We make handling equipment for small packing plants and sell it through regional dealers. Their customers still stack cases of wet wipes by hand, and want a collaborative palletizing robot arm on its own pedestal, complete with gripper and controls.

1. It takes closed cases one at a time from a roller conveyor 700 mm high. Cases weigh 8 to 15 kg and measure 400 x 300 to 600 x 400 mm, 150 to 250 mm high.
2. It serves two pallets, 1200 x 1000 x 144 mm, left and right of it, long side along the station. Stacks reach 1,600 mm, pallet included.
3. Payload is 25 kg at the tool flange, gripper included. The flange follows ISO 9409-1-50-4-M6, so that dealers can fit other tools.
4. Six cases a minute, each placed within 2 mm.
5. Some conveyors end in a slope: the gripper must tilt 20° any way at pick-up.
6. People work beside it without a fence. It stops on contact, holds its load when power fails, and can free a trapped person without mains.
7. Supply: single-phase 230 V, 1.5 kW at most, and factory air at 6 bar.
8. The pallets stand no more than 950 mm apart. On the floor the station takes at most 2.3 m in length and 4.0 m in width. Floor anchors are allowed.
9. It must position the pallets. Its stops take knocks, and 500 N downward near their free ends.
10. At most 500 kg. It moves on a pallet truck, 85 mm high when lowered, and takes at most 2.4 x 2.4 m of lorry floor with loose parts off.
11. IP54.
12. 200 a year, at a factory cost of 20,000 euros or less.
13. We have turning, milling, sheet metal, welding and electronics assembly. Our suppliers cover casting, forging, moulding, extrusion, gears, motors and coating.

---

**What the stacks ask of the arm**

The gripper hangs 308 mm below the flange, and the flange 146 mm below the wrist axes. The wrist therefore works 454 mm above a case's top.

- Highest: 1600 + 454 = 2054 mm.
- Lowest: 144 + 150 + 454 = 748 mm.
- Farthest: a 400 x 300 case in the outer rear corner has its centre about 1390 mm from the base axis.

A shoulder at 1398 mm sits midway between the two heights. The wrist runs 186 mm beside the arm's plane, so the far bottom case needs √(1375² + 650²) = 1521 mm from the shoulder. Links of 880 and 850 mm give 1730 mm, and the elbow never has to go straight.

Over the far corner, with the forearm level and the upper arm at 53°, the cups stand at 1650 mm, 50 mm over a full stack. Far cases go down first. The nearest bottom case bends the wrist 78° of its 90°.

**Layouts weighed**

| Choice | Taken | Rejected | Why |
|---|---|---|---|
| Machine | six-axis arm between the pallets | gantry | it spans 2.84 m of pallets and puts posts in the trucks' way |
| Axes | six | four, tool always plumb | it cannot tilt 20° sideways |
| Column | fixed | lifting | a seventh drive for heights that the arm already reaches |
| Reducer | strain wave | planetary, 5 arcmin | 1730 mm x 0.00145 = 2.5 mm of play at one joint |
| Pedestal | steel column inside a sheet cabinet | load-bearing cabinet | the 566 x 915 mm doorway would weaken the loaded wall |

**Torque, axis by axis**

Estimated masses are 5 kg for the upper arm, 20 kg at the elbow, 3 kg for the forearm, 8 kg at the wrist and 9 kg for the gripper. At full stretch, tool down, the shoulder holds 9.81 x (5 x 0.44 + 20 x 0.88 + 3 x 1.3 + 33 x 1.73) = 793 N m.

| Axes | Needed | Motor, without end | Gear, peak | Brake x ratio |
|---|---|---|---|---|
| 1, 2 | 793 N m at the shoulder | 8.2 x 160 x 0.8 = 1049 | 1534 | 1600 |
| 3, 4 | 288 N m at the elbow | 460 | 841 | 800 |
| 5, 6 | 124 N m level, 88 at 45° | 100 | 204 | 180 |

The wrist holds the full load up to 45° from plumb without end, but level only for seconds. Cases travel plumb, but dealers' other tools may not. This stays open: the wrist motors need 124 / (100 x 0.8) = 1.55 N m instead of 1.25, or the buyer has to agree to the 45°.

Axis 4 needs little torque, but its bearing carries the forearm: about 267 N m at standstill. The small module's bearing allows 260, the medium one's 850. So there are three module sizes, each used twice, which also halves the patterns and fixtures.

About the base, the stretched arm has roughly 121 kg m². Leaving out the inertia of rotor and wave generator, 1049 N m brings it to 120°/s in 0.24 s; they add about 0.0047 x 160² = 120 kg m² and nearly double that, so a 95° swing takes more than a second. At that speed the torque means 1049 x 2.09 = 2.2 kW, so the 1.5 kW supply lengthens the swing.

**Inside a joint**

A frameless motor, strain wave gear, crossed roller bearing, spring-applied brake and two encoders sit round one hollow shaft. A cable tube, pressed into the output flange, runs through it and leaves 31, 24 or 19 mm for the wires. The rear ball bearing is clamped and takes the wave generator's thrust; the front one floats on a wave spring.

Modules join by a spigot in a socket, held by radial countersunk screws. A bolted flange would put 10 mm screw heads outside a 180 mm branch. At 1534 N m, 24 M6 screws on a 164 mm bore need 1534 / (0.082 x 24 x 0.15) = 5.2 kN each.

**Links, column and base**

Each link is a straight aluminium tube, 613 mm long, bonded and pinned over 80 mm laps to turned ends. The upper one is 120 x 4 mm: where its lap ends, 660 N m gives 16 MPa.

The column is 160 x 160 x 6 mm. Under 793 N m its top tilts 0.25 mrad, or 0.4 mm at the stretched wrist. A 100 x 100 x 5 tube would give 2.2 mm, more than the whole placing tolerance.

The base is welded from 60 x 120 mm hollow section. Each pallet lies against a side rail, the front of a wing and a guide flush with that wing. 500 N, 950 mm out, puts 475 N m on the guide's stub: 9 MPa at its root. The guides slide off the stubs for transport.

**Gripping a case**

Three blocks carry 18 bellows cups each. One block pulls 18 x 42 = 756 N, five times a 15 kg case's weight, so the middle block alone can lift a small case. Each block has its own ejector and valve, so idle blocks stay off.

**Materials and processes at 200 stations a year**

| Pieces | Material | Process |
|---|---|---|
| Housings, caps, foot | A356 | sand cast, seats milled |
| Motor cans, rear plates, board carriers, flanges, tube ends | 6061-T6 | turned, some then milled, drilled in jigs |
| Input shafts | 42CrMo4 | turned, seats ground |
| Bearing retainers | DC01 | laser cut, zinc plated |
| Base, column | S235 | sawn or laser cut, welded, powder coated |
| Cabinet skins | DC01, 2 mm | laser cut, bent, welded |
| Cup blocks | 6063-T6 | extruded, sawn, milled |
| Cover bands, gaskets | EPDM, NBR | cut from sleeve or sheet |
| Circuit boards | FR4 | placed, reflowed |

The cost limit rules out die casting: 400 housings of a size a year do not carry a die. Sand casting asks for draft, one core and machining stock on the bores. The column's head is faced, tapped and reamed after welding, so weld distortion does not tilt the arm.

**Power, wires and air**

The controller turns 230 V into 48 V, of which the drives take 18 A over a cycle. Fuse and wires bear 65 A for 2 s, but 48 x 65 = 3.1 kW is twice what the station may draw. The controller therefore slows the drives to hold them to 24 A. With 130 W allowed for the controls and a power supply that is 90% efficient, the station draws (48 x 24 + 130) / 0.9 = 1424 W; at 85% it would draw 1508 W. Power, two data pairs and two safety lines run from drive board to drive board through the joints.

Three 8 mm air tubes alone make a 17 mm bundle, which leaves no room for wires in the wrist's 19 mm bore. They run outside in a 35 mm conduit with three 4 mm sensing lines. The price is range: the conduit bends too tightly near the joints' limits. Before release, the controller's limits, still ±90° of forearm roll, have to be narrowed, for example to ±30°, or the conduit rerouted.

**Stopping, and freeing a person**

Motor currents and paired encoders sense contact. Brakes close without power. A 48 V battery, a key and three buttons open them in groups; a loaded joint then sinks slowly on its shorted motor winding. That would press harder on someone pinned under the arm, so the battery must also be able to drive the shoulder and elbow slowly upward. Its size and fuse have to be worked out, and it will cost more.

**Assembly and service**

1. Weld and coat the base and column. Fit the cabinet's rear bay on the bench, then lower the cabinet over the column.
2. Build each motor as a cartridge and slide it into its housing from the output end.
3. Join the modules from the foot outward, each threaded over the wires of the last.
4. Close the caps, then fit the gripper, conduit and door.

Drive boards come out under their caps. The pedestal's lid draws off to the rear with the arm in place.

**Check against the brief**

| Need | Verdict |
|---|---|
| Cases from the conveyor | lift met: one block pulls five times the heaviest case's weight; grip on the customers' cartons to be tested |
| Both pallets, 1,600 mm stacks | met: 1650 mm over the far corner |
| 25 kg payload | met with the tool within 45° of plumb: 88 of 100 N m; missed level, at 124, until the wrist motors are stronger |
| ISO flange | met: threads, recess, dowel and a nose of 63 mm; one of 76 mm would keep out tools that centre on its outside |
| Six a minute, within 2 mm | cycle time to be worked out at the speed that contact and power limits allow, then tested together with the placing accuracy |
| 20° tilt at pick-up | met: sideways about 25° of forearm roll, of 90° now and 30° if narrowed; fore and aft 20° of wrist pitch, of at least 60° |
| Stop on contact | to be tested |
| Hold load, release without mains | brakes exceed the static loads; release missed for someone under the arm, otherwise to be tested |
| 230 V, 1.5 kW | not shown: 1424 W with the drives held to 24 A, on an assumed efficiency; the power supply's real losses have to be had, or the 24 A lowered; without that limit they could take 3.1 kW for 2 s; the cycle time under it has to be worked out again |
| Air at 6 bar | the filter regulator is rated for 10 bar; the pressure left at the ejectors, after over 4 m of 5.5 mm bore, has to be worked out |
| Pallet spacing | met: 840 of 950 mm |
| Floor space | met: 2081 x 3600 of 2300 x 4000 mm, brackets, isolator knob and plugs included |
| Stops | 500 N met: 9 MPa, where S235 yields at 235; knocks to be tested |
| 500 kg | 400 to 450 kg estimated; weigh the first |
| Pallet truck | met narrowly: feet wound out, rails 100 mm up, truck 85 |
| Lorry floor | met: 2081 x 2060 of 2400 x 2400 mm, guides off |
| IP54 | to be tested |
| 20,000 euros | not costed; served by shared modules, sand castings, tube links and bent sheet |
| Own and suppliers' processes | met but for grinding the input shafts' seats, for which a supplier has to be found |

Weak spots:
- There are no fork pockets, so every move means winding the feet.
- The gears need rims made to order.
- The large motor's rating asks 16 kPa of its air gap without cooling, which needs a heat run.

The model that follows does not yet have the lifting battery drive, stronger wrist motors or narrower limits of forearm roll. No station should be delivered before the battery drive is in and the other two are settled, and before that drive, the power limit and the stop on contact are tried.

design.py (build123d, millimetres) builds the pieces and their assembly, and ends with product, the parts list, where each made piece names the folder of its shop programs. Its other words: bodies: what moves as one, the first standing still; joins: how the copies of a body hold; joints: a tree, each at 0 in the pose drawn; couples: gears, screws, belts and cables; order: each copy with the way it comes from, and how far; show: about six seconds of the product at work; stands: false if it is held, hung or bolted down; mounted: what a wall, door or bench holds; yearly: how many are made in a year; spec: the ratings, loads, sizes and flows of such a product; drives: what moves each axis; tools: tool points with their payload; harnesses: wires and cables with their ends, holds and runs, cut to length. Part 1 of 5:

FILE: design.py
"""Collaborative palletizing station: six-axis arm, vacuum gripper, pedestal cabinet and base."""
from functools import cache
from math import cos, radians, sin, sqrt, tan
from types import SimpleNamespace

from build123d import *


# ---------------------------------------------------------------- screws and fits
PITCH = {2.5: 0.45, 3: 0.5, 4: 0.7, 5: 0.8, 6: 1, 8: 1.25, 12: 1.75, 16: 2}
TAP_DRILL = {2.5: 2.05, 3: 2.5, 4: 3.3, 5: 4.2, 6: 5, 8: 6.8, 12: 10.2, 16: 14}
CLEAR = {2.5: 2.9, 3: 3.4, 4: 4.5, 5: 5.5, 6: 6.6, 8: 9, 12: 13.5}
CAP_HEAD = {2.5: 4.5, 3: 5.5, 4: 7, 5: 8.5, 6: 10, 8: 13, 12: 18}
HEX_KEY = {2.5: 2, 3: 2.5, 4: 3, 5: 4, 6: 5, 8: 6, 12: 10}
SUNK_HEAD, SUNK = 2.24, 0.4  # ISO 10642 head over thread size; depth of the head under the surface
G18, G18_PITCH, G14, G14_PITCH = 9.73, 0.907, 13.16, 1.337  # ISO 228 pipe threads
SLIP, SPIGOT_PLAY, BOND, PRESS, LEAD_IN = 0.05, 0.06, 0.05, 0.05, 0.5
PILOT_PLAY, PIN_PLAY, RING_PRESS, BEARING_FIT = 0.02, 0.02, 0.02, 0.01  # journals are k5
DOWEL_ROOM = 0.3  # round the output dowels in their flange
EDGE_BREAK = 0.3  # on the cut edges of plates, panels and tubes that a hand meets
# Screws in the arm and the gripper go in with threadlocker, its key pins with retaining compound and pipe threads with sealant; none is drawn
# The gears' screws are of class 12.9, the sockets' of class 10.9

# ---------------------------------------------------------------- arm: lengths and pose
SHOULDER_Z, UPPER_ARM, FOREARM = 1398, 880, 850
YAW, UPPER_ARM_RISE, FOREARM_RISE = 7, 33, -34.5

# ---------------------------------------------------------------- joint modules
# z runs from the housing's output face toward its cap, x toward its side branch.
JOINT_GAP, SEAM, BAND_T = 4, 1, 1.5  # socket mouth to the next housing; what the cover band leaves open
BAND_WALL = 2  # the band's bore is 1 under its seat, so it grips
BLEND, DRAFT, CORE_ROUND = 5, 1.5, 4
GROOVES, BULGE_FACET, BRANCH_FACET = 6, 8, 15
CAP_SEAT, BOSS_LENGTH, CAP_THREAD = 8, 16, 9
GASKET_T, GASKET_GAP = 1, 0.85
BRIM_T, CAN_FLANGE, FLEX_WALL, POT_WEB, SEAL_LAND = 3, 6, 0.8, 7, 9.5
TUBE_SEAL, TUBE_SEAL_W = 7, 4  # its outside over the cable tube; at the wrists a long 0.5 gap holds the grease instead
GEAR_EFFICIENCY = 0.8
BALL_W, SEAL_W, PLATE_PILOT, PLATE_T, PLATE_THREAD = 7, 7, 3, 8, 12
READER_H, READER_TURN, BOARD_T, SPRING_H, GEAR_PILOT, SEAL_STEP = 9.4, 195, 1.6, 1, 1.5, 2
RETAINER_T, RETAINER_NIP, RETAINER_SCREWS = 2, 0.1, 6  # the rear bearing stands this far out of its seat, so that the retainer clamps it
SNAP_T, SNAP_W, SNAP_GROOVE = 1.5, 2.3, 1.6  # flat snap ring, type SW, behind that bearing
KEY_D, KEY_L, KEY_OUT, KEY_PLAY = 2.5, 8, 2.5, 0.3  # the pin that clocks each socket and each motor
CARRIER_PILOT, CARRIER_SEAT, CARRIER_TURN, CARRIER_THREAD, SPACER_H = 2, 11, 37, 7, 3  # board carrier
TIE_POST, STUD, LEAD_POST_TURN = 20, 5, 158  # standoffs to which the wires are tied
GAP_PAD, GAP_PAD_Y = (84, 19, 3.5), 25.5  # under the power switches, squeezed to the spacers' height


def joint_size(**sizes):
    """A module's sizes, with the stations along its axis that follow from them."""
    m = SimpleNamespace(**sizes)
    m.ring_end = m.ring_z + m.ring_w
    if m.cup:  # the circular spline stands, and the cup drives the bearing's inner ring
        m.spline_z, m.can_z, m.pilot_d = m.ring_end, m.ring_end + m.spline_w, m.race_d
        m.wave_z, m.wave_end, m.can_pilot = m.spline_z, m.can_z - GEAR_PILOT - 1, m.pitch_d + 8
    else:  # the hat's brim stands, and the circular spline turns with the inner ring
        m.spline_z, m.can_z, m.pilot_d = m.out_z, m.ring_end + BRIM_T, m.spline_d
        m.wave_z, m.wave_end, m.can_pilot = m.spline_z + 1, m.spline_z + m.spline_w - 1, m.race_d
    m.spline_end = m.spline_z + m.spline_w
    m.dish_z = m.out_z - m.floor
    m.rated = min(m.gear_mean, int(m.motor_nm * m.ratio * GEAR_EFFICIENCY))
    m.ledge_z = m.can_z + CAN_FLANGE
    m.ledge_end = m.ledge_z + 2 * m.screw + 2
    m.floor_z = m.can_z + 2 + BALL_W
    m.stack_z = m.floor_z + 2 + m.winding
    m.lead_z = m.stack_z + m.stack + m.winding - 1.5
    m.plate_z = m.stack_z + m.stack + m.winding + 5
    m.fixed_z = m.plate_z - RETAINER_NIP
    m.snap_z = m.fixed_z + BALL_W
    m.spring_z = m.floor_z - BALL_W - SPRING_H
    m.can_end = m.plate_z + PLATE_PILOT
    m.brake_z = m.can_end + PLATE_T
    m.encoder_z = m.brake_z + m.brake_w
    m.shaft_end = m.encoder_z + 3.5
    m.rim_z = m.brake_z - CARRIER_PILOT
    m.tail_z = m.encoder_z + 10
    m.tube_end = m.tail_z + m.tail.w
    m.carrier_top = m.tube_end + 1.5
    m.board_z = m.carrier_top + SPACER_H
    m.tube_seat, m.seal_d = m.tube_d - 1, m.ring_d + SEAL_STEP
    m.plate_pcd = (m.can_d + m.stator_d) / 2
    m.reader_pcd = m.ball_bore + 24
    return m


# plugs: place and turn of each bus header. J1 comes from the base and J2 goes on; on the large board they carry power only, J7 brings the signals,
# and J6 takes them on, at axis 4 together with the wrists' power. grip: the bus's bundle, as a tie holds it
LARGE_BOARD = SimpleNamespace(name="Large", d=126, flat=52, bore=28, pcd=108, carrier_d=117, leg_gap=54, grip=10, loop=42, motor_y=48,
                              plugs={"J1": (34, -15, 0), "J2": (34, 1, 180), "J6": (12, -46, 0), "J7": (21, -32, 0)})
SMALL_BOARD = SimpleNamespace(name="Small", d=90, flat=36, bore=20, pcd=77, carrier_d=86, leg_gap=38, grip=7.5, loop=25, motor_y=38,
                              plugs={"J1": (29, -4, 90), "J2": (2, -26, 0)})
MEGA_PITCH, MEGA_PEG, MEGA_PEG_AT = 5.7, 3, (5.17, 3.18)  # a Mega-Fit header's pegs, beyond its end pins and beside its middle
GROMMETS = {"Large": (LARGE_BOARD.bore, LARGE_BOARD.grip), "Wrist": (LARGE_BOARD.bore, SMALL_BOARD.grip),
            "Small": (SMALL_BOARD.bore, SMALL_BOARD.grip), "Tool": (SMALL_BOARD.bore, 3.7)}  # hole, and a bore just under the bundle that it grips

# Torques in N m: motor_nm without end; gear_mean and peak are the gear's limits for mean and repeated torque. Speed in degrees a second.
# The motors are wound to reach that speed on 48 V, which sets motor_amps.
# Teeth, cup and ratings are those of the standard gear sizes; rims and bolt circles are made to order to fit the barrels
# roller_kn: dynamic and static rating of the crossed roller bearing; tilt: the tilting moment that it is allowed, under half of its static one.
# The wrist motors hold the full load up to 45 degrees from plumb without end, and level only for seconds.
LARGE = joint_size(  # axes 1 and 2
    name="Large", d=190, bulge=28, step=20, cross=98, length=222, branch_d=180, branch=114, band=18,
    cap_h=30, cap_round=5, ribs_x=20, rib_pitch=12, groove_w=6, groove_depth=4, cap_screw=4, cap_inset=8,
    wall=6, socket_d=164, rim=10, screw=6, screws=24, radial_length=16, gear_screws=16, gear_length=60, output_length=14,
    gear=50, ratio=160, gear_mean=1096, peak=1534, speed=120, pitch_d=127, spline_d=179.8, spline_w=22,
    cup=SimpleNamespace(bore=40, boss=80, boss_t=5), out_z=-8, floor=7, dish=136,
    ring_d=180, ring_z=20, ring_w=20, race_d=146, outer_pcd=168, inner_pcd=124, can_play=0.1, ledge_bore=154, seal_bore=164,
    stator_d=130, stack=37, winding=7, stator_bore=94, rotor_bore=62, motor_nm=8.2, motor_amps=46, can_d=147, lead_hole=14,
    ball_bore=50, ball_d=65, groove_d=48.8, shaft_bore=40, tube_d=35, tube_wall=2, plate_d=147, plate_screw=4,
    brake_d=94, brake_w=27, brake_pcd=82, brake_length=35, brake_nm=10, board=LARGE_BOARD,
    tail=SimpleNamespace(bore=40, d=50, w=6), dowel=(8, 14), roller_kn=(25, 47), tilt=1600,
    grams=dict(stator=1860, rotor=1100, brake=950, disc=80, gear=(400, 2090, 1350, 1250, 1900), ball=(36, 32), tail=(11, 12), rings=(70, 65)))
MEDIUM = joint_size(  # axes 3 and 4
    name="Medium", d=160, bulge=22, step=20, cross=84, length=188, branch_d=152, branch=97, band=16,
    cap_h=26, cap_round=4, ribs_x=16, rib_pitch=10, groove_w=5, groove_depth=3, cap_screw=4, cap_inset=8,
    wall=5, socket_d=138, rim=8, screw=5, screws=24, radial_length=12, gear_screws=16, gear_length=50, output_length=12,
    gear=40, ratio=160, gear_mean=586, peak=841, speed=150, pitch_d=102, spline_d=141.8, spline_w=17,
    cup=SimpleNamespace(bore=32, boss=64, boss_t=4), out_z=-8, floor=6, dish=112,
    ring_d=142, ring_z=16, ring_w=17, race_d=116, outer_pcd=131, inner_pcd=100, can_play=0.06, ledge_bore=120, seal_bore=126,
    stator_d=94, stack=26, winding=6, stator_bore=66, rotor_bore=51, motor_nm=3.6, motor_amps=26, can_d=110, lead_hole=12,
    ball_bore=40, ball_d=52, groove_d=38.8, shaft_bore=32, tube_d=28, tube_wall=2, plate_d=116, plate_screw=4,
    brake_d=82, brake_w=22, brake_pcd=70, brake_length=30, brake_nm=5, board=LARGE_BOARD,
    tail=SimpleNamespace(bore=30, d=37, w=4), dowel=(6, 12), roller_kn=(17, 30), tilt=850,
    grams=dict(stator=720, rotor=280, brake=580, disc=70, gear=(210, 950, 640, 650, 920), ball=(23, 20), tail=(4, 4), rings=(58, 32)))
SMALL = joint_size(  # axes 5 and 6
    name="Small", d=116, bulge=16, step=14, cross=80, length=148, branch_d=110, branch=71, band=12,
    cap_h=20, cap_round=3, ribs_x=12, rib_pitch=7, groove_w=4, groove_depth=2, cap_screw=3, cap_inset=6.5,
    wall=4.5, socket_d=98, rim=6.5, screw=4, screws=16, radial_length=10, gear_screws=12, gear_length=35, output_length=30,
    gear=25, ratio=100, gear_mean=140, peak=204, speed=200, pitch_d=64, spline_d=85, spline_w=10,
    cup=None, out_z=10, floor=10, dish=85,
    ring_d=106, ring_z=21, ring_w=18, race_d=86, outer_pcd=97, inner_pcd=76, can_play=0.05, ledge_bore=88, seal_bore=94,
    stator_d=70, stack=18, winding=5, stator_bore=52, rotor_bore=40, motor_nm=1.25, motor_amps=7.5, can_d=84, lead_hole=10,
    ball_bore=30, ball_d=42, groove_d=29, shaft_bore=23, tube_d=22, tube_wall=1.5, plate_d=84, plate_screw=3,
    brake_d=64, brake_w=16, brake_pcd=54, brake_length=25, brake_nm=1.8, board=SMALL_BOARD,
    tail=SimpleNamespace(bore=25, d=32, w=4), dowel=None, roller_kn=(15, 24), tilt=260,
    grams=dict(stator=270, rotor=120, brake=260, disc=41, gear=(120, 180, 140, 400, 300), ball=(18, 16), tail=(3, 4), rings=(45, 26)))

# ---------------------------------------------------------------- foot, link tubes, tool flange
FOOT_SQUARE, FOOT_CORNER, FOOT_FLANGE, FOOT_BOLTS, FOOT_DOWEL, FOOT_BORE = 210, 12, 30, 170, 8, 158
FOOT_DOWELS, SPOT_FACE, FOOT_RADIAL = [(-92, -58), (58, 92)], 2, 20
FOOT_SLOT, FOOT_SLOT_DEPTH, FOOT_SLOT_TURN = (10, FOOT_DOWEL + 0.04), 12, 45  # the second dowel stands in a slot that points at the first
FOOT_WASHER = (13, 20, 2)  # ISO 7092 for M12, sunk in the spot face
PORT_W, PORT_H, PORT_Y, PORT_HOLE, PORT_SCREWS = 96, 58, 108, 25, (80, 38)
UPPER_TUBE = SimpleNamespace(d=120, wall=4)
FORE_TUBE = SimpleNamespace(d=90, wall=3)
END_FLANGE, END_NECK = 6, 28
END_LAP, END_WALL, TUBE_BOND, LAP_PINS, LAP_PIN, LAP_PIN_HOLE = 80, 5, 0.3, 8, (6, 10), 6.3
ROOT_SLEEVE, ROOT_NECK = 24, 50
TOOL_BODY, TOOL_WAIST_D, TOOL_WAIST, TOOL_NOSE_D, TOOL_LENGTH = 28, 92, 48, 63, 62
TOOL_FLOOR, TOOL_BOARD_D, TOOL_BOARD_PCD, TOOL_STANDOFF = 42, 70, 58, 6
CLIP_BORE, CLIP_T, CLIP_W, CLIP_REACH = 4, 1, 8, 7
TOOL_SOCKET_Z, TOOL_SOCKET_TURN = 20, 90
ISO_PCD, ISO_PILOT, ISO_PILOT_DEPTH, ISO_DOWEL = 50, 31.5, 6, 6  # ISO 9409-1-50-4-M6
TOOL_DOWEL_L, TOOL_DOWEL_OUT = 10, 3  # shorter than the stem's pilot, which enters first

# ---------------------------------------------------------------- gripper and hose
STEM_D, STEM_BORE, STEM_FLANGE, STEM_LENGTH = 38, 18, 12, 165
STEM_SLOT, STEM_SLOT_DEPTH = (7, ISO_DOWEL + 0.04), 5  # the tool flange's dowel stands in a slot that points at the pilot
HUB_D, HUB_H, HUB_FLANGE_D, HUB_FLANGE, HUB_PCD, HUB_LAP, HUB_SCREWS = 52, 80, 90, 12, 72, 45, (12, 33)
CARRIER_L, CARRIER_W, CARRIER_T, CARRIER_WINDOW = 520, 150, 8, (80, 100)
BLOCK_L, BLOCK_W, BLOCK_H, BLOCK_PITCH, BLOCK_SCREWS = 272, 130, 50, 210, (120, 70)
BLOCK_WALL, BLOCK_FLOOR, BLOCK_RIB, EJECTOR_X = 2.5, 6, (12, 16), 110
GALLERY, RISER_W, PORT_ROOM, WEB = (101, 7.5), 6, (14, 9), 2  # the evacuated part of a block
COVER_T, COVER_SCREWS = 5, (116, 34)
CUP_D, CUP_H, CUP_PITCH, CUP_GRID = 40, 50, 43, (6, 3)
HOSE_D, HOSE_STAND, STRAP_W, STRAP_T, HOLDER_W = 35, 58, 22, 0.8, 34
UPPER_STRAPS, FORE_STRAPS, STEM_HOLDERS, STEM_HOSE = (268, 730), (185, 735), (70, 105), 50

# ---------------------------------------------------------------- pedestal
DECK_Z, PLINTH_T, PLINTH_RIM, TOP = 170, 5, 22, 1180
REAR, PANEL_X, CABINET_X, SLOPE_X, FRONT, HALF, CORNER = -345, -112, 140, 605, 885, 200, 28
SHEET, BEND_R, PANEL_GAP, SLOPE = 2, 2.5, 1, 45
WALL_Z, MOUNT_Z = DECK_Z + PLINTH_T, TOP + 4
FOOT_H = SHOULDER_Z - LARGE.cross - JOINT_GAP - MOUNT_Z
DOOR_X, DOOR_Z, DOOR_CUT, DOOR_GAP, DOOR_PROUD, JAMB = (258, 824), (225, 1140), 232, 3, 2.7, 14
DOOR_FOAM, COLUMN_GAP, COLUMN_FOAM, STRIP_W = 4, 4, 6, 30
CAM_W, CAM_RAMP = 16, (6, 2)
HINGE_Z, HINGE_H, HINGE_LEAF, HINGE_T, HINGE_SCREWS = (412, 953), 50, 30, 8.5, (46, 30)
LOCK_AT, PLUG_AT = (777, 745), (842, 880)
SCREEN, BEZEL, BEZEL_T, BEZEL_S, SCREEN_S = (228, 304), (340, 364), 7, 182, 158  # s: down the console's slope
SCREEN_CUT, SCREEN_SCREWS = (240, 316), (220, 340)
BUTTON_S, STOP_Y, BUTTON_Y, USB_Y, KEY_AT, PANEL_HOLE = 316, -108, (-48, 6, 60), 114, (370, -135), 22.3
LAMP_X, LAMP_Y, LAMP_D = 420, 135, 50
ISOLATOR_Z, ISOLATOR_PLATE, ISOLATOR_SCREWS, ISOLATOR_D, SPINDLE = 665, 64, 48, 44, 6
RATING, RATING_Z, RATING_RIVETS, RIVET, RIVET_HOLE = (280, 190), 463, (264, 174), 3.2, 3.3
VENT, VENT_CUT, VENT_SCREWS, VENT_Z, FAN_AT = 150, 124, 136, 277, (338, 1055)
INLET_AT, SENSOR_AT, INLET_SCREWS, SENSOR_SCREWS, SOCKET_FLANGE, PORT_D = (115, 215), (115, 275), 26, 20, 3, 16.2
SPARE_PORTS = [(115, z) for z in (330, 385, 450, 505)] + [(-115, z) for z in (275, 330, 385, 450, 505)]
AIR_Z, AIR_PITCH, AIR_SCREWS, AIR_OUTLET = 555, 64, 40, -72
VALVE_BOX, VALVE_X, VALVE_SCREWS, VALVE_WINDOW = (160, 210, 66), -200, (100, 180), (60, 110)
BAR, BOSS_H, LID_X, LID_FRAME_W, LID_FRAME_T = 15, 12, -FOOT_SQUARE / 2 - COLUMN_GAP, 26, 5
LID_SEAM = LID_X + FOOT_CORNER + COLUMN_GAP
LID_SCREW_AT, TOP_SCREW_AT, EYE_AT = [(-330, 60), (-300, 185), (-110, 185)], (131, 150), [(220, 150), (510, 150)]  # each on both sides
STIFFENER, STIFFENER_WALL, STIFFENER_L = 20, 2, 620
COLUMN, COLUMN_WALL, COLUMN_PLATE, COLUMN_FOOT, COLUMN_EXIT_Z, COLUMN_EXIT = 160, 6, 20, 300, 1080, 25  # the exit is within a hand's reach of the head
HEAD_T, HEAD_STOCK, HEAD_BORE, HEAD_RAW = 23, 2, 80, 130  # once the head is welded on, the foot's seat is faced round a raw middle, tapped and reamed
COLUMN_H = MOUNT_Z - HEAD_T - DECK_Z - COLUMN_PLATE
COLUMN_Z = DECK_Z + COLUMN_PLATE + COLUMN_H / 2
COLUMN_BOLT_X, COLUMN_BOLT_Y, GUSSET = 120, (-120, -60, 60, 120), (60, 160, 8)
BACK_PLATE, BACK_AT, BACK_T, BACK_SCREWS = (500, 610), (540, 575), 8, (460, 570)
CONTROLLER, CONTROLLER_AT, CONTROLLER_SCREWS = (400, 280, 180), (0, -115), (430, 220)
BATTERY, BATTERY_AT, BATTERY_SCREWS, BATTERY_EAR = (120, 50, 50), (540, -60), 150, 3  # on the deck, in the plinth's opening
BREAKER_AT, RAIL_SCREWS, EARTH_AT = (150, 190), 100, [(235, 120), (205, 120), (-230, 250), (-230, 200)]
SHELL_EARTH, COLUMN_EARTH, STRAP_X, STRAP_Z = (108, 825), (50, 700), (200, 298), 720
TIE_BASE, TIE_H = 28, 6
WALL_TIES = {"mains rear": (-180, 220, False), "mains middle": (220, 220, False), "mains front": (700, 220, False), "mains rise": (820, 420, True),
             "sensor rear": (-180, 280, False), "sensor middle": (170, 280, False), "sensor fall": (255, 560, True), "isolator": (815, 840, True),
             "console high": (680, 915, False), "lamps high": (435, 950, True), "valves high": (230, 940, False)}  # x, z, upright
INNER_SCREWS = [(x, y) for x in (300, 780) for y in (-140, 140)]
RIM_SCREWS = [(-250, side * (HALF + PLINTH_RIM / 2)) for side in (-1, 1)]
PLINTH_SCREWS = INNER_SCREWS + RIM_SCREWS
DECK_SCREWS = PLINTH_SCREWS + [(BATTERY_AT[0] + side * BATTERY_SCREWS / 2, BATTERY_AT[1]) for side in (-1, 1)]

# ---------------------------------------------------------------- base
BASE_REAR, WING_FRONT, BASE_FRONT, BASE_HALF, WING_HALF, DECK_T = -1050, -760, 910, 420, 790, 5
RAIL_W, RAIL_H, RAIL_WALL = 60, 120, 3
WING_END_WALL = 8  # it takes the knocks on a pallet guide
RAIL_Z = DECK_Z - DECK_T - RAIL_H / 2
BOLSTER, PAD, PAD_T = (60, 20, 320), 95, 12
GUIDE, GUIDE_WALL, GUIDE_L, GUIDE_HOLES, GUIDE_GAP = 90, 4, 1000, (85, 190), 6
STUB, STUB_WALL, STUB_L = 80, 8, 240  # the guide slides over it and is drawn against its rear face
GUIDE_SHIFT = (GUIDE - STUB) / 2 - GUIDE_WALL
STUB_X, STUB_Z = WING_FRONT - GUIDE / 2 - GUIDE_SHIFT, DECK_Z - DECK_T - STUB / 2  # guide and wing make one face for the pallet
NUT_PLATE = (76, 62, 12)
ANCHOR_Y, ANCHOR, ANCHOR_T, ANCHOR_R, ANCHOR_BOLTS, ANCHOR_BOLT_Z = 715, (90, 80, 120), 6, 8, (50, 36), 85


# ================================================================ features that many pieces share
UP = (Align.CENTER, Align.CENTER, Align.MIN)
DOWN = (Align.CENTER, Align.CENTER, Align.MAX)
X, Y, Z = Vector(1, 0, 0), Vector(0, 1, 0), Vector(0, 0, 1)
FLIP = Rot(180, 0, 0)


def frame(origin, z, x):
    return Location(Plane(origin, x_dir=x, z_dir=z))


def circle_of(pcd, count, z=0, start=0, flip=False):
    """Places on a bolt circle; their z points out of the hole."""
    return [Rot(0, 0, start + k * 360 / count) * Pos(pcd / 2, 0, z) * Rot(180 * flip, 0, 0) for k in range(count)]


def radial(d, count, z, start=None):
    """Places round a cylinder; their z points outward."""
    start = 180 / count if start is None else start
    return [Rot(0, 0, start + k * 360 / count) * Pos(d / 2, 0, z) * Rot(0, 90, 0) for k in range(count)]


def grid(pitch, z=0, counts=(2, 2), flip=False):
    return [Pos((i - (counts[0] - 1) / 2) * pitch[0], (j - (counts[1] - 1) / 2) * pitch[1], z) * Rot(180 * flip, 0, 0)
            for i in range(counts[0]) for j in range(counts[1])]


def behind(depth):
    """The back of a panel or unit of that depth."""
    return Pos(0, 0, -depth) * FLIP


def on(base, places):
    return [base * place for place in places]


def drilled(places, d, depth):
    with Locations(*[place * Pos(0, 0, -depth) for place in places]):
        Cylinder(d / 2, depth + 0.5, align=None, mode=Mode.SUBTRACT)


def tapped(places, size, depth):
    """Blind threads, drilled three pitches deeper."""
    drilled(places, size, depth)
    drilled(places, TAP_DRILL[size], depth + 3 * PITCH[size])


def countersunk(places, size, depth):
    rim, hole = SUNK_HEAD * size + 2 * SUNK, CLEAR[size]
    cutter = turned([(0, -depth), (hole, -depth), (hole, (hole - rim) / 2), (rim + 0.4, 0.2), (0, 0.2)])
    with Locations(*places):
        add(cutter, mode=Mode.SUBTRACT)


def break_edges(edges, size):
    """Cut edges are dressed by hand before the coat; a size of 0 leaves the blank as it is cut."""
    if size:
        chamfer(edges, size)


def contour(profile):
    """A turned profile (diameter, z, and a chamfer or, if negative, a radius) as (point, middle of the arc that leads to it)."""
    points, path = [Vector(row[0] / 2, row[1]) for row in profile], []
    for k, (row, here) in enumerate(zip(profile, points)):
        back, ahead = (points[k - 1] - here).normalized(), (points[(k + 1) % len(points)] - here).normalized()
        if len(row) == 2:
            path.append((here, None))
        elif row[2] > 0:
            path += [(here + back * row[2], None), (here + ahead * row[2], None)]
        else:
            radius, half = -row[2], radians(back.get_angle(ahead)) / 2
            middle = here + (back + ahead).normalized() * (radius / sin(half) - radius)
            path += [(here + back * radius / tan(half), None), (here + ahead * radius / tan(half), middle)]
    return path


def half_section(profile):
    path = contour(profile)
    with BuildSketch(Plane.XZ) as section:
        with BuildLine():
            for (start, _), (end, middle) in zip(path[-1:] + path, path):
                Line(start, end) if middle is None else ThreePointArc(start, middle, end)
        make_face()
    return section.sketch


def turned(profile):
    with BuildPart() as piece:
        revolve(half_section(profile), Axis.Z)
    return piece.part


def ring(bore, d, z, width):
    with BuildPart() as piece:
        with BuildSketch(Plane.XY.offset(z)):
            Circle(d / 2)
            Circle(bore / 2, mode=Mode.SUBTRACT)
        extrude(amount=width)
    return piece.part


# ================================================================ joint modules: made pieces
def egg(m, inset=0, z=0):
    """The barrel's section with its cable bulge."""
    with BuildSketch(Plane.XY.offset(z)) as section:
        with Locations((-m.bulge / 2, 0)):
            SlotCenterToCenter(m.bulge, m.d - 2 * inset)
    return section.sketch


def cap_screw_places(m, z):
    return [Pos(-m.bulge * (place.position.X < 0), 0, 0) * place for place in circle_of(m.d - 2 * m.cap_inset, 4, z, 45)]


def mouth(m, z=0):
    """The opening between housing and cap, less the four screw bosses."""
    with BuildSketch(Plane.XY.offset(z)) as section:
        add(egg(m, m.wall))
        with Locations(*[place * Pos(m.cap_inset / 2, 0) for place in cap_screw_places(m, 0)]):
            SlotCenterToCenter(m.cap_inset, 2 * m.cap_screw + 4, mode=Mode.SUBTRACT)
        offset(amount=-CORE_ROUND)
        offset(amount=CORE_ROUND)
    return section.sketch


def branch_mouth(m):
    return frame((m.branch, 0, m.cross), X, Z)


def socket_screws(m, d):
    """Radial screws of a socket of outside diameter d, whose mouth lies on z = 0 and looks up.
    They draw the spigot's rim against the bore; friction there carries torque and tilt."""
    return radial(d - 2 * BAND_T, m.screws, -m.band / 2)


def socket_key(m, z=0, flip=False):
    """The pin in a socket's mouth that lets the spigot home in one position only."""
    return circle_of((m.socket_d + m.branch_d) / 2 - BAND_T, 1, z, 360 / m.screws, flip)


def socket_holes(m, d, wall, mouth_at=Pos()):
    countersunk(on(mouth_at, socket_screws(m, d)), m.screw, wall)
    drilled(on(mouth_at, socket_key(m)), KEY_D, KEY_L - 1)


def spigot_key(m, shoulder):
    drilled(socket_key(m, shoulder, True), KEY_D + KEY_PLAY, KEY_OUT + 1)


def gear_circle(m, z, flip=True):
    """The gear's screws; the motor's leads pass between two of them."""
    return circle_of(m.outer_pcd, m.gear_screws, z, 180 / m.gear_screws, flip)


def motor_key(m, z, flip=True):
    return circle_of(m.outer_pcd, 1, z, flip=flip)


def housing_skin(m):
    with BuildPart() as skin:
        extrude(egg(m), m.length)
        with BuildPart(mode=Mode.SUBTRACT):  # the bulge starts at a drafted step
            with BuildSketch(Plane.YZ):
                rise = m.d * tan(radians(DRAFT))
                Polygon((-m.d, 0), (m.d, 0), (m.d, m.step + rise), (0, m.step), (-m.d, m.step + rise), align=None)
            extrude(amount=-m.d)
            Cylinder(m.d / 2, m.length, align=UP, mode=Mode.SUBTRACT)
        with BuildSketch(Plane(branch_mouth(m))):
            Circle(m.branch_d / 2)
        extrude(amount=-m.branch)
        fillet(skin.edges().filter_by(GeomType.BSPLINE).filter_by_position(Axis.X, 1, m.d), BLEND)
    return skin.part


def housing_room(m, stock=0):
    """The cored inside; stock is left on the two bores that are machined."""
    with BuildPart() as room:
        with BuildSketch(Plane(branch_mouth(m)).offset(-m.band)):
            Circle(m.socket_d / 2 + 1)
        extrude(amount=m.band - m.branch)
        with BuildSketch(Plane.XY.offset(m.step + m.wall + 2)) as pocket:
            add(egg(m, m.wall))
            Circle(m.d / 2, mode=Mode.SUBTRACT)
            Rectangle(2 * m.d, 0.6 * m.d, mode=Mode.INTERSECT)
            fillet(pocket.vertices(), 3)
        Cylinder(m.d / 2, m.ledge_end, align=UP, rotation=(0, 0, 90), mode=Mode.SUBTRACT)
        extrude(pocket.sketch, m.ledge_end - m.step - m.wall - 2)
        extrude(egg(m, m.wall, m.ledge_end), m.length - BOSS_LENGTH - m.ledge_end)
        extrude(mouth(m, m.length - BOSS_LENGTH), BOSS_LENGTH)
        Cylinder(m.ledge_bore / 2, m.ledge_end, align=UP)
        with BuildSketch(Plane.XY.offset(m.can_z)):  # way of the motor's leads through the ledge
            RectangleRounded(m.ring_d / 2 - 3, m.lead_hole, 3, align=(Align.MAX, Align.CENTER))
        extrude(amount=m.ledge_end - m.can_z)
        Cylinder(m.ring_d / 2 - stock, m.ledge_z - stock, align=UP)
        with Locations(branch_mouth(m)):
            Cylinder(m.socket_d / 2 - stock, m.band, align=DOWN)
    return room.part


def housing(m):
    with BuildPart() as piece:
        add(housing_skin(m))
        add(housing_room(m), mode=Mode.SUBTRACT)
        with BuildSketch(Plane(branch_mouth(m))):  # seat of the cover band
            Circle(m.branch_d / 2 + 2 * BLEND)
            Circle(m.branch_d / 2 - BAND_T, mode=Mode.SUBTRACT)
        extrude(amount=-m.band, mode=Mode.SUBTRACT)
        Cylinder(m.seal_d / 2, 1 + SEAL_W, align=UP, mode=Mode.SUBTRACT)
        for place, bore in ((branch_mouth(m), m.socket_d), (FLIP, m.seal_d)):
            add(place * turned([(0, -2 * LEAD_IN), (bore - 2 * LEAD_IN, -2 * LEAD_IN), (bore + 4 * LEAD_IN, LEAD_IN), (0, LEAD_IN)]), mode=Mode.SUBTRACT)
        socket_holes(m, m.branch_d, 8, branch_mouth(m))
        drilled(gear_circle(m, m.ledge_z), m.screw, m.ledge_end - m.ledge_z)
        drilled(motor_key(m, m.ledge_z), KEY_D + 0.2, KEY_OUT + 1)
        tapped(cap_screw_places(m, m.length), m.cap_screw, CAP_THREAD)
    return piece.part


def roof(m, top):
    """The cap's side view: a flat band for the ribs between two facets."""
    half = GROOVES * m.rib_pitch / 2 + 1
    far, near = m.ribs_x - half, m.ribs_x + half
    with BuildSketch(Plane.XZ) as section:
        Polygon((far - m.d, -m.d), (near + m.d, -m.d), (near + m.d, top - m.d * tan(radians(BRANCH_FACET))), (near, top),
                (far, top), (far - m.d, top - m.d * tan(radians(BULGE_FACET))), align=None)
    return section.sketch


def eaves(body):
    """The edges between a cap's roof and its wall."""
    return [edge for edge in body.edges() if edge.bounding_box().min.Z > 1 and not (edge.geom_type == GeomType.LINE and abs(edge.center().Y) < 1)]


def cap_skin(m):
    with BuildPart() as skin:
        extrude(egg(m), m.cap_h + 1, taper=DRAFT)
        extrude(roof(m, m.cap_h), m.d, both=True, mode=Mode.INTERSECT)
        fillet(eaves(skin), m.cap_round)
    return skin.part


def cap_room(m):
    with BuildPart() as room:
        extrude(mouth(m), m.cap_h, taper=2)
        extrude(roof(m, m.cap_h - m.groove_depth - 2.5), m.d, both=True, mode=Mode.INTERSECT)
        if m is not SMALL:
            fillet(eaves(room), 2)
    return room.part


def cap(m):
    with BuildPart() as piece:
        add(cap_skin(m))
        add(cap_room(m), mode=Mode.SUBTRACT)
        with BuildSketch(Plane.XY.offset(m.cap_h)):
            with Locations((m.ribs_x, 0)), GridLocations(m.rib_pitch, 0, GROOVES, 1):
                Rectangle(m.groove_w, m.d)
        extrude(amount=-m.groove_depth, mode=Mode.SUBTRACT)
        drilled(cap_screw_places(m, m.cap_h), 2 * m.cap_screw, m.cap_h - CAP_SEAT)
        drilled(cap_screw_places(m, m.cap_h), CLEAR[m.cap_screw], m.cap_h)
    return piece.part


def cap_gasket(m):
    with BuildPart() as piece:
        extrude(egg(m), GASKET_T)
        extrude(mouth(m), GASKET_T, mode=Mode.SUBTRACT)
        drilled(cap_screw_places(m, GASKET_T), CLEAR[m.cap_screw], GASKET_T)
    return piece.part


def can_profile(m):
    """The pilot in front centres the motor, and with it the wave generator, in the gear. The front bearing floats on its wave spring."""
    pilot, nose, seat = m.can_pilot - PILOT_PLAY, m.can_z - GEAR_PILOT, m.ball_d + 2 * BEARING_FIT
    return [(m.ball_d - 4, nose, LEAD_IN), (pilot, nose, 0.3), (pilot, m.can_z), (m.ring_d - m.can_play, m.can_z, LEAD_IN), (m.ring_d - m.can_play, m.ledge_z, LEAD_IN),
            (m.can_d, m.ledge_z, -1), (m.can_d, m.can_end, LEAD_IN), (m.stator_d + BOND, m.can_end, LEAD_IN),
            (m.stator_d + BOND, m.stack_z), (m.stator_d - 3.6, m.stack_z), (m.stator_d - 3.6, m.floor_z, -1),
            (seat, m.floor_z, LEAD_IN), (seat, m.spring_z), (m.ball_d - 4, m.spring_z)]


def motor_can(m):
    with BuildPart() as piece:
        revolve(half_section(can_profile(m)), Axis.Z)
        drilled(gear_circle(m, m.can_z), CLEAR[m.screw], CAN_FLANGE)
        drilled(motor_key(m, m.can_z), KEY_D, CAN_FLANGE)
        tapped(circle_of(m.plate_pcd, 4, m.can_end, 22.5), m.plate_screw, PLATE_THREAD)
        drilled(radial(m.can_d, 1, m.lead_z), m.lead_hole, 12)
    return piece.part


def plate_profile(m):
    """The rear bearing is the fixed one: it takes the wave generator's thrust both ways, next to the brake and the encoder."""
    bore, seat, pilot = m.ball_d + BEARING_FIT, m.snap_z, m.brake_d + 2
    return [(bore, m.plate_z, LEAD_IN), (m.stator_d, m.plate_z, LEAD_IN), (m.stator_d, m.can_end), (m.plate_d, m.can_end, LEAD_IN),
            (m.plate_d, m.rim_z, LEAD_IN), (pilot, m.rim_z), (pilot, m.brake_z, 0.3), (m.ball_d - 5, m.brake_z, LEAD_IN),
            (m.ball_d - 5, seat), (bore, seat)]


def plate_screws(m):
    return circle_of(m.plate_pcd, 4, m.rim_z, 22.5)


def retainer_screws(m, z):
    return circle_of(m.ball_d + 9, RETAINER_SCREWS, z, 180 / RETAINER_SCREWS, flip=True)


def carrier_screws(m, z):
    return circle_of(m.board.pcd, 4, z, CARRIER_TURN)


def board_screws(m, z):
    return circle_of(m.board.pcd, 4, z, 45)


def reader_screws(m, z):
    return circle_of(m.reader_pcd, 2, z, 90)


def lead_post(m):
    """For the motor's leads; those of the wrists are light and need none."""
    return [] if m is SMALL else circle_of(m.plate_d - 8, 1, m.rim_z, LEAD_POST_TURN)


def bus_post(m):
    return Pos(m.board.flat + 3.5, 0, m.carrier_top)


def rear_plate(m):
    with BuildPart() as piece:
        revolve(half_section(plate_profile(m)), Axis.Z)
        drilled(plate_screws(m), CLEAR[m.plate_screw], PLATE_T)
        drilled(circle_of(m.brake_pcd, 3, m.brake_z), m.plate_screw, PLATE_T + PLATE_PILOT)
        drilled(carrier_screws(m, m.rim_z) + lead_post(m), 3, m.rim_z - m.plate_z)
        drilled(retainer_screws(m, m.plate_z), 3, PLATE_T + PLATE_PILOT)
    return piece.part


def bearing_retainer(m):
    face = m.fixed_z - RETAINER_T
    with BuildPart() as piece:
        add(ring(m.ball_d - 4, m.ball_d + 17, face, RETAINER_T))
        drilled(retainer_screws(m, face), CLEAR[3], RETAINER_T)
    return piece.part


def carrier_profile(m):
    bore, seat = m.brake_d + 2 + PILOT_PLAY, m.tail.d + BEARING_FIT
    return [(bore, m.rim_z, 0.3), (m.board.carrier_d, m.rim_z, LEAD_IN), (m.board.carrier_d, m.carrier_top, LEAD_IN), (m.tail.d - 2, m.carrier_top, LEAD_IN),
            (m.tail.d - 2, m.tube_end + 0.5), (seat, m.tube_end + 0.5), (seat, m.tail_z, 0.3), (bore, m.tail_z)]


def board_carrier(m):
    """A table on four legs over the brake: it holds the output encoder's bearing, and leads the drive's heat to the motor can and the housing."""
    with BuildPart() as piece:
        revolve(half_section(carrier_profile(m)), Axis.Z)
        with BuildSketch(Plane.XY.offset(m.rim_z)):
            Rectangle(m.d, m.board.leg_gap)
            Rectangle(m.board.leg_gap, m.d)
        extrude(amount=m.tail_z - m.rim_z, mode=Mode.SUBTRACT)
        drilled(carrier_screws(m, m.carrier_top), 6, m.carrier_top - m.rim_z - CARRIER_SEAT)
        drilled(carrier_screws(m, m.carrier_top), CLEAR[3], m.carrier_top - m.rim_z)
        drilled(reader_screws(m, m.carrier_top), 6, m.carrier_top - m.tail_z)
        tapped([*board_screws(m, m.carrier_top), bus_post(m)], 3, CARRIER_THREAD)
    return piece.part


def shaft_seats(m):
    """Ground seats (diameter, from, to): wave generator, front bearing, rotor, rear bearing, brake hub, encoder ring."""
    hub, journal = m.ball_bore - 2 + PRESS, m.ball_bore + BEARING_FIT
    return [(hub, m.wave_z, m.wave_end), (journal, m.floor_z - BALL_W - 1, m.floor_z),
            (m.rotor_bore - BOND, m.stack_z - 2, m.stack_z + m.stack + 3), (journal, m.fixed_z, m.brake_z + 1),
            (hub, m.brake_z + 1, m.brake_z + 11), (m.ball_bore - 4 + RING_PRESS, m.shaft_end - 3, m.shaft_end)]


def shaft_profile(m):
    wave, front, rotor, rear, brake, encoder = shaft_seats(m)
    free, shoulder, collar, tail = m.ball_bore - 0.4, m.ball_bore + 4, m.rotor_bore + 3, m.ball_bore - 2.3
    seal, stop = m.tube_d + TUBE_SEAL, wave[1] + TUBE_SEAL_W
    nose = [(m.shaft_bore, stop), (seal, stop), (seal, wave[1], 0.3)] if m.cup else [(m.shaft_bore, wave[1])]
    return [*nose, (wave[0], wave[1], LEAD_IN), (wave[0], wave[2]), (free, wave[2]), (free, front[1] - 1),
            (front[0], front[1]), (front[0], front[2]), (shoulder, front[2]), (shoulder, front[2] + 2), (collar, front[2] + 2, LEAD_IN),
            (collar, rotor[1]), (rotor[0], rotor[1]), (rotor[0], rotor[2], LEAD_IN), (shoulder, rotor[2], -1), (shoulder, rear[1]),
            (rear[0], rear[1]), (rear[0], rear[2], 0.3), (brake[0], brake[1]), (brake[0], brake[2]), (tail, brake[2] + 1),
            (tail, encoder[1]), (encoder[0], encoder[1]), (encoder[0], encoder[2], 0.3), (m.shaft_bore, m.shaft_end)]


def snap_groove(m):
    """Diameter and front wall of the snap ring's groove."""
    return m.groove_d, m.snap_z + SNAP_T - SNAP_GROOVE


def input_shaft(m):
    bottom, front = snap_groove(m)
    with BuildPart() as piece:
        revolve(half_section(shaft_profile(m)), Axis.Z)
        add(ring(bottom, m.ball_d, front, SNAP_GROOVE), mode=Mode.SUBTRACT)
    return piece.part


def flange_profile(m):
    tip, spigot, stop, land = -JOINT_GAP - m.band + 0.5, m.socket_d - SPIGOT_PLAY, m.branch_d - 2 * BAND_T, max(SEAL_LAND, m.out_z + 2)
    pilot = m.pilot_d + SLIP
    recess = [(pilot + 0.8, land, LEAD_IN), (pilot + 0.8, m.out_z + 5), (pilot, m.out_z + 4)] if m.cup else [(pilot, land, LEAD_IN)]
    return [(m.dish, tip, LEAD_IN), (spigot, tip, 1), (spigot, -JOINT_GAP), (stop, -JOINT_GAP), (stop, -SEAM), (m.seal_bore, -SEAM),
            (m.seal_bore, land, 1), *recess, (pilot, m.out_z), (m.tube_seat, m.out_z, 0.3), (m.tube_seat, m.dish_z, LEAD_IN), (m.dish, m.dish_z)]


def spigot_threads(m):
    return radial(m.socket_d, m.screws, -JOINT_GAP - m.band / 2)


def output_dowels(m, z, flip=False):
    """Between the output screws of axes 1 to 4, whose friction they back up. Once the screws are tight, they are pressed into the inner ring
    through wider holes of the flange, and potted there with retaining compound."""
    return circle_of(m.inner_pcd, 4, z, 180 / m.gear_screws, flip)


def output_flange(m):
    with BuildPart() as piece:
        revolve(half_section(flange_profile(m)), Axis.Z)
        drilled(circle_of(m.inner_pcd, m.gear_screws, m.out_z), CLEAR[m.screw], m.floor)
        if m.dowel:
            drilled(output_dowels(m, m.out_z), m.dowel[0] + DOWEL_ROOM, m.floor)
        tapped(spigot_threads(m), m.screw, m.rim + 1.5)
        spigot_key(m, -JOINT_GAP)
    return piece.part


def cable_tube_profile(m):
    """Drawn tube with a turned seat and a shoulder at each end, for the output flange and for the encoder ring."""
    bore, front, back, ring_z = m.tube_d - 2 * m.tube_wall, m.tube_seat + PRESS, m.tube_seat + RING_PRESS, m.shaft_end + 0.5
    return [(bore, m.dish_z, 0.4), (front, m.dish_z, 0.3), (front, m.out_z), (m.tube_d, m.out_z), (m.tube_d, ring_z), (back, ring_z),
            (back, m.tube_end, 0.3), (bore, m.tube_end, 0.4)]


def cable_tube(m):
    return turned(cable_tube_profile(m))


def cover_band(m, d):
    return ring(d - 2 * BAND_WALL, d, -m.band, m.band + JOINT_GAP - SEAM)


def drive_board(board):
    with BuildPart() as piece:
        with BuildSketch():
            Circle(board.d / 2)
            Circle(board.bore / 2, mode=Mode.SUBTRACT)
            with Locations((board.flat, 0)):  # the harness passes this flat
                Rectangle(board.d, board.d, align=(Align.MIN, Align.CENTER), mode=Mode.SUBTRACT)
        extrude(amount=BOARD_T)
        drilled(circle_of(board.pcd, 4, BOARD_T, 45), 3.2, BOARD_T)
        if board is LARGE_BOARD:
            for (x, y, turn), pins in (((0, board.motor_y, 180), 3), (board.plugs["J1"], 4), (board.plugs["J2"], 4)):
                pegs = grid(((pins - 1) * MEGA_PITCH + 2 * MEGA_PEG_AT[0], 0), BOARD_T, (2, 1))
                drilled(on(Pos(x, y) * Rot(0, 0, turn) * Pos(0, -MEGA_PEG_AT[1]), pegs), MEGA_PEG, BOARD_T)
    return piece.part


def make_large_housing():
    return housing(LARGE)


def make_large_cap():
    return cap(LARGE)


def make_large_cap_gasket():
    return cap_gasket(LARGE)


def make_large_motor_can():
    return motor_can(LARGE)


def make_large_rear_plate():
    return rear_plate(LARGE)


def make_large_bearing_retainer():
    return bearing_retainer(LARGE)


def make_large_board_carrier():
    return board_carrier(LARGE)


def make_large_input_shaft():
    return input_shaft(LARGE)


def make_large_output_flange():
    return output_flange(LARGE)


def make_large_cable_tube():
    return cable_tube(LARGE)


def make_large_cover_band():
    return cover_band(LARGE, LARGE.branch_d)


def make_medium_housing():
    return housing(MEDIUM)


def make_medium_cap():
    return cap(MEDIUM)


def make_medium_cap_gasket():
    return cap_gasket(MEDIUM)


def make_medium_motor_can():
    return motor_can(MEDIUM)


def make_medium_rear_plate():
    return rear_plate(MEDIUM)


def make_medium_bearing_retainer():
    return bearing_retainer(MEDIUM)


def make_medium_board_carrier():
    return board_carrier(MEDIUM)


def make_medium_input_shaft():
    return input_shaft(MEDIUM)


def make_medium_output_flange():
    return output_flange(MEDIUM)


def make_medium_cable_tube():
    return cable_tube(MEDIUM)


def make_medium_cover_band():
    return cover_band(MEDIUM, MEDIUM.branch_d)


def make_small_housing():
    return housing(SMALL)


def make_small_cap():
    return cap(SMALL)


def make_small_cap_gasket():
    return cap_gasket(SMALL)


def make_small_motor_can():
    return motor_can(SMALL)


def make_small_rear_plate():
    return rear_plate(SMALL)


def make_small_bearing_retainer():
    return bearing_retainer(SMALL)


def make_small_board_carrier():
    return board_carrier(SMALL)


def make_small_input_shaft():
    return input_shaft(SMALL)


def make_small_output_flange():
    return output_flange(SMALL)


def make_small_cable_tube():
    return cable_tube(SMALL)


def make_small_cover_band():
    return cover_band(SMALL, SMALL.branch_d)


def make_large_drive_board():
    return drive_board(LARGE_BOARD)


def make_small_drive_board():
    return drive_board(SMALL_BOARD)


# ================================================================ joint modules: bought pieces
def raceway(m, play):
    # The row of crossed rollers, from the rear forward, as a plain V
    middle, d = m.ring_z + m.ring_w / 2, m.race_d + play
    return [(d, middle + 2), (d + 4, middle), (d, middle - 2)]


def gear_holes(m):
    drilled(gear_circle(m, m.can_z, False), CLEAR[m.screw], m.can_z - m.ring_z)


def gear_spigot(m):
    """It centres the gear's standing part in the crossed roller bearing."""
    return ring(m.race_d + 1, m.race_d + 4 - PILOT_PLAY, m.ring_end - GEAR_PILOT, GEAR_PILOT)


def output_threads(m):
    """Places, size and depth of the threads in the bearing's inner ring."""
    z, depth = (m.out_z, POT_WEB) if m.cup else (m.spline_end, 14)
    return circle_of(m.inner_pcd, m.gear_screws, z, flip=True), m.screw, depth


def make_outer_ring(m):
    bore, d = m.race_d + 0.06, m.ring_d - m.can_play
    with BuildPart() as piece:
        revolve(half_section([(bore, m.ring_z), (d, m.ring_z, LEAD_IN), (d, m.ring_end, LEAD_IN), (bore, m.ring_end), *raceway(m, 0.06)]), Axis.Z)
        drilled([Pos(0, 0, m.ring_end)], m.race_d + 4, GEAR_PILOT + 0.5)
        gear_holes(m)
    return piece.part

def make_inner_ring(m):
    bore, back, web = m.pitch_d + 4, m.ring_end - 1, m.out_z + POT_WEB
    front = [(bore, web), (m.cup.bore, web), (m.cup.bore, m.out_z), (m.race_d, m.out_z, LEAD_IN)] if m.cup else [(bore, m.spline_end), (m.race_d, m.spline_end)]
    with BuildPart() as piece:
        revolve(half_section([*front, *raceway(m, 0)[::-1], (m.race_d, back), (bore, back)]), Axis.Z)
        drilled(*output_threads(m))
        if m.dowel:
            drilled(output_dowels(m, m.out_z, True), m.dowel[0], POT_WEB)
    return piece.part


def make_circular_spline(m):
    with BuildPart() as piece:
        add(ring(m.pitch_d + 0.2, m.spline_d, m.spline_z, m.spline_w))
        if m.cup:
            add(gear_spigot(m))
            drilled([Pos(0, 0, m.can_z)], m.can_pilot, GEAR_PILOT + 0.5)
            gear_holes(m)
        else:
            drilled(circle_of(m.inner_pcd, m.gear_screws, m.spline_end), CLEAR[m.screw], m.spline_w)
    return piece.part


def make_flexspline(m):
    bore = m.pitch_d - 2 * FLEX_WALL
    if m.cup:
        seat, mouth_z = m.out_z + POT_WEB, m.wave_end
        web = seat + m.cup.boss_t
        return turned([(m.cup.bore, seat), (m.cup.boss, seat), (m.cup.boss, web - FLEX_WALL), (m.pitch_d, web - FLEX_WALL), (m.pitch_d, mouth_z),
                       (bore, mouth_z), (bore, web), (m.cup.bore, web)])
    web, mouth_z = m.ring_end + FLEX_WALL, m.wave_z
    with BuildPart() as piece:
        revolve(half_section([(bore, mouth_z), (m.pitch_d, mouth_z), (m.pitch_d, m.ring_end), (m.ring_d - 0.2, m.ring_end),
                              (m.ring_d - 0.2, m.can_z, LEAD_IN), (m.can_pilot, m.can_z), (m.can_pilot, web), (bore, web)]), Axis.Z)
        add(gear_spigot(m))
        gear_holes(m)
    return piece.part


def make_wave_generator(m):
    d, front = m.pitch_d - 2 * FLEX_WALL - 0.2, m.wave_z
    with BuildPart() as piece:
        add(ring(m.ball_bore - 2, d, front, m.wave_end - front))
        add(ring(0.8 * d, 0.95 * d, front, 1.5), mode=Mode.SUBTRACT)  # ball track of the thin bearing
    return piece.part


def make_ball_inner(m):
    mid = (m.ball_bore + m.ball_d) / 2
    return turned([(m.ball_bore, 0, 0.3), (mid - 1.5, 0), (mid - 1.5, 2), (mid + 2.5, 2), (mid + 2.5, BALL_W - 2),
                   (mid - 1.5, BALL_W - 2), (mid - 1.5, BALL_W), (m.ball_bore, BALL_W, 0.3)])


def make_ball_outer(m):
    mid = (m.ball_bore + m.ball_d) / 2
    return turned([(mid + 0.5, 0), (m.ball_d, 0, 0.3), (m.ball_d, BALL_W, 0.3), (mid + 0.5, BALL_W), (mid + 0.5, BALL_W - 1.97),
                   (mid + 2.56, BALL_W - 1.97), (mid + 2.56, 1.97), (mid + 0.5, 1.97)])


def make_wave_spring(m):  # drawn as a flat ring of its fitted height
    return ring(m.ball_d - 5, m.ball_d - 0.5, m.spring_z, SPRING_H)


def make_snap_ring(m):
    with BuildPart() as piece:
        add(ring(m.groove_d, m.groove_d + 2 * SNAP_W, m.snap_z, SNAP_T))
        with Locations((0, 0, m.snap_z)):
            Box(m.ball_d, SNAP_W, SNAP_T, align=(Align.MIN, Align.CENTER, Align.MIN), mode=Mode.SUBTRACT)
    return piece.part


def make_tail_inner(m):
    mid, w = (m.tail.bore + m.tail.d) / 2, m.tail.w
    return turned([(m.tail.bore, 0, 0.2), (mid - 1, 0), (mid - 1, 1), (mid + 1.5, 1), (mid + 1.5, w - 1), (mid - 1, w - 1), (mid - 1, w), (m.tail.bore, w, 0.2)])


def make_tail_outer(m):
    mid, w = (m.tail.bore + m.tail.d) / 2, m.tail.w
    return turned([(mid + 0.5, 0), (m.tail.d, 0, 0.2), (m.tail.d, w, 0.2), (mid + 0.5, w), (mid + 0.5, w - 0.97), (mid + 1.56, w - 0.97),
                   (mid + 1.56, 0.97), (mid + 0.5, 0.97)])


def make_stator(m):
    with BuildPart() as piece:
        add(ring(m.stator_bore, m.stator_d, m.stack_z, m.stack))
        add(ring(m.stator_bore + 2.6, m.stator_d - 5.6, m.stack_z - m.winding, m.stack + 2 * m.winding))
    return piece.part


def make_rotor(m):
    return ring(m.rotor_bore, m.stator_bore - 1.2, m.stack_z - 2, m.stack + 4)


def make_brake_body(m):
    with BuildPart() as piece:
        add(ring(m.ball_bore + 6, m.brake_d, m.brake_z, m.brake_w))
        add(ring(m.ball_bore, m.brake_pcd - 6, m.brake_z + 2.8, 3.4), mode=Mode.SUBTRACT)  # between plate and armature
        drilled(circle_of(m.brake_pcd, 3, m.encoder_z), CLEAR[m.plate_screw], m.brake_w)
        drilled(reader_screws(m, m.encoder_z), 2.5, 8)
    return piece.part


def make_brake_disc(m):
    with BuildPart() as piece:
        add(ring(m.ball_bore - 2, m.ball_bore + 4, m.brake_z + 1, 10))
        add(ring(m.ball_bore, m.brake_pcd - 8, m.brake_z + 3, 3))
    return piece.part


def make_motor_ring(m):
    with BuildPart() as piece:
        add(ring(m.ball_bore - 4, m.ball_bore + 16, m.shaft_end - 3, 3))
        add(ring(m.ball_bore + 7, m.ball_bore + 16, m.shaft_end, 3.5))
        drilled(circle_of(m.ball_bore + 2, 2, m.shaft_end), 2.5, 3)  # for the puller
    return piece.part


def make_output_ring(m):
    """The ring runs on the ball bearing that its own hub carries."""
    face, journal, shoulder = m.shaft_end + 0.5, m.tail.bore + BEARING_FIT, m.tail.bore + 1.5
    return turned([(m.tube_seat, face), (m.ball_bore + 5, face), (m.ball_bore + 5, face + 3), (shoulder, face + 3), (shoulder, m.tail_z),
                   (journal, m.tail_z), (journal, m.tube_end, 0.3), (m.tube_seat, m.tube_end)])


def make_read_head(m):
    with BuildPart() as piece:
        add(ring(m.tail.bore + 3, m.reader_pcd + 7, m.encoder_z + READER_H - BOARD_T, BOARD_T))
        with Locations(*reader_screws(m, m.encoder_z)):
            Cylinder(3, READER_H, align=UP)
        with Locations(*circle_of(m.reader_pcd + 2, 1, m.encoder_z + READER_H, READER_TURN)):  # cable outlet
            Box(6, 10, 6, align=DOWN)
        drilled(reader_screws(m, m.encoder_z + READER_H), CLEAR[2.5], READER_H)
    return piece.part


def make_board_spacer():
    return ring(3.2, 6, -SPACER_H, SPACER_H)


def make_gap_pad():
    with BuildPart() as piece:
        Box(*GAP_PAD, align=UP)
    return piece.part


def make_bus_grommet(bore, grip):
    return turned([(grip, -1.5, 1), (bore + 2, -1.5, 1), (bore + 2, 0), (bore, 0), (bore, BOARD_T), (bore + 2, BOARD_T),
                   (bore + 2, BOARD_T + 1.5), (grip, BOARD_T + 1.5, 1)])


def make_tube_seal(m):
    d, front, back = m.tube_d + TUBE_SEAL, m.wave_z, m.wave_z + TUBE_SEAL_W
    return turned([(m.tube_d, front + 1), (m.tube_d + 1, front), (m.tube_d + 3, back - 1.2), (d - 2.4, back - 1.2), (d - 2.4, front), (d, front),
                   (d, back, 0.3), (m.tube_d + 1.5, back), (m.tube_d, front + 1.6)])


def make_lip_seal(m):  # the lip is drawn as it lies on the flange, without its spring
    return turned([(m.seal_bore + 2, 1), (m.seal_d, 1), (m.seal_d, 1 + SEAL_W, 0.3), (m.seal_d - 4, 1 + SEAL_W), (m.seal_d - 4, 3),
                   (m.seal_bore + 5, 3), (m.seal_bore + 3, SEAL_W), (m.seal_bore, SEAL_W), (m.seal_bore, SEAL_W - 1.5)])


# ================================================================ foot, links, tool flange
PORT = frame((0, -PORT_Y, PORT_H / 2 - FOOT_H), -Y, X)


def foot_skin():
    with BuildPart() as skin:
        with BuildSketch(Plane.XY.offset(-FOOT_H)):
            RectangleRounded(FOOT_SQUARE, FOOT_SQUARE, FOOT_CORNER)
        extrude(amount=FOOT_FLANGE, taper=DRAFT)
        fillet(skin.edges().group_by(Axis.Z)[-1], 2)
        Cone(LARGE.d / 2 + 2, LARGE.d / 2, FOOT_H, align=DOWN)
        fillet(skin.edges(Select.NEW).group_by(Axis.Z)[-1], 4)
        with BuildSketch(Plane.XY.offset(-FOOT_H)):  # boss of the side cable port
            RectangleRounded(PORT_W + 8, PORT_Y + 3, 4, align=(Align.CENTER, Align.MAX))
        extrude(amount=PORT_H, taper=DRAFT)
    return skin.part


def make_foot():
    with BuildPart() as piece:
        add(foot_skin())
        split(bisect_by=Plane(PORT), keep=Keep.BOTTOM)
        revolve(half_section([(0, -FOOT_H), (FOOT_BORE, -FOOT_H), (FOOT_BORE, -LARGE.band), (LARGE.socket_d, -LARGE.band),
                              (LARGE.socket_d, -LEAD_IN), (LARGE.socket_d + 2 * LEAD_IN, 0), (0, 0)]), Axis.Z, mode=Mode.SUBTRACT)
        add(ring(LARGE.d - 2 * BAND_T, LARGE.d + 10, -LARGE.band, LARGE.band), mode=Mode.SUBTRACT)
        socket_holes(LARGE, LARGE.d, 13)
        bolts = grid((FOOT_BOLTS, FOOT_BOLTS), FOOT_FLANGE - FOOT_H)
        drilled(bolts, 22, SPOT_FACE)
        drilled(bolts, CLEAR[12], FOOT_FLANGE)
        dowel, slot = (Pos(x, y, -FOOT_H) for x, y in FOOT_DOWELS)
        drilled([dowel * FLIP], FOOT_DOWEL + PIN_PLAY, FOOT_FLANGE)
        drilled([slot * FLIP], FOOT_DOWEL - 0.2, FOOT_FLANGE)
        with BuildSketch(Plane(slot)):
            SlotOverall(*FOOT_SLOT, rotation=FOOT_SLOT_TURN)
        extrude(amount=FOOT_SLOT_DEPTH, mode=Mode.SUBTRACT)
        drilled([PORT], PORT_HOLE, 32)
        tapped(on(PORT, grid(PORT_SCREWS)), 4, 8)
    return piece.part


def make_foot_washer():
    bore, outside, t = FOOT_WASHER
    return ring(bore, outside, 0, t)


def port_plate(t):
    with BuildPart() as piece:
        with BuildSketch():
            RectangleRounded(PORT_W, PORT_H - 4, 4)
        extrude(amount=t)
        drilled(grid(PORT_SCREWS, t), CLEAR[4], t)
    return piece.part


def make_port_cover():
    return port_plate(SHEET)


def make_port_gasket():
    with BuildPart() as piece:
        add(port_plate(GASKET_T))
        with BuildSketch():
            RectangleRounded(PORT_SCREWS[0] - 12, PORT_SCREWS[1], 4)
        extrude(amount=GASKET_T, mode=Mode.SUBTRACT)
    return piece.part


def make_foot_band():
    return cover_band(LARGE, LARGE.d)
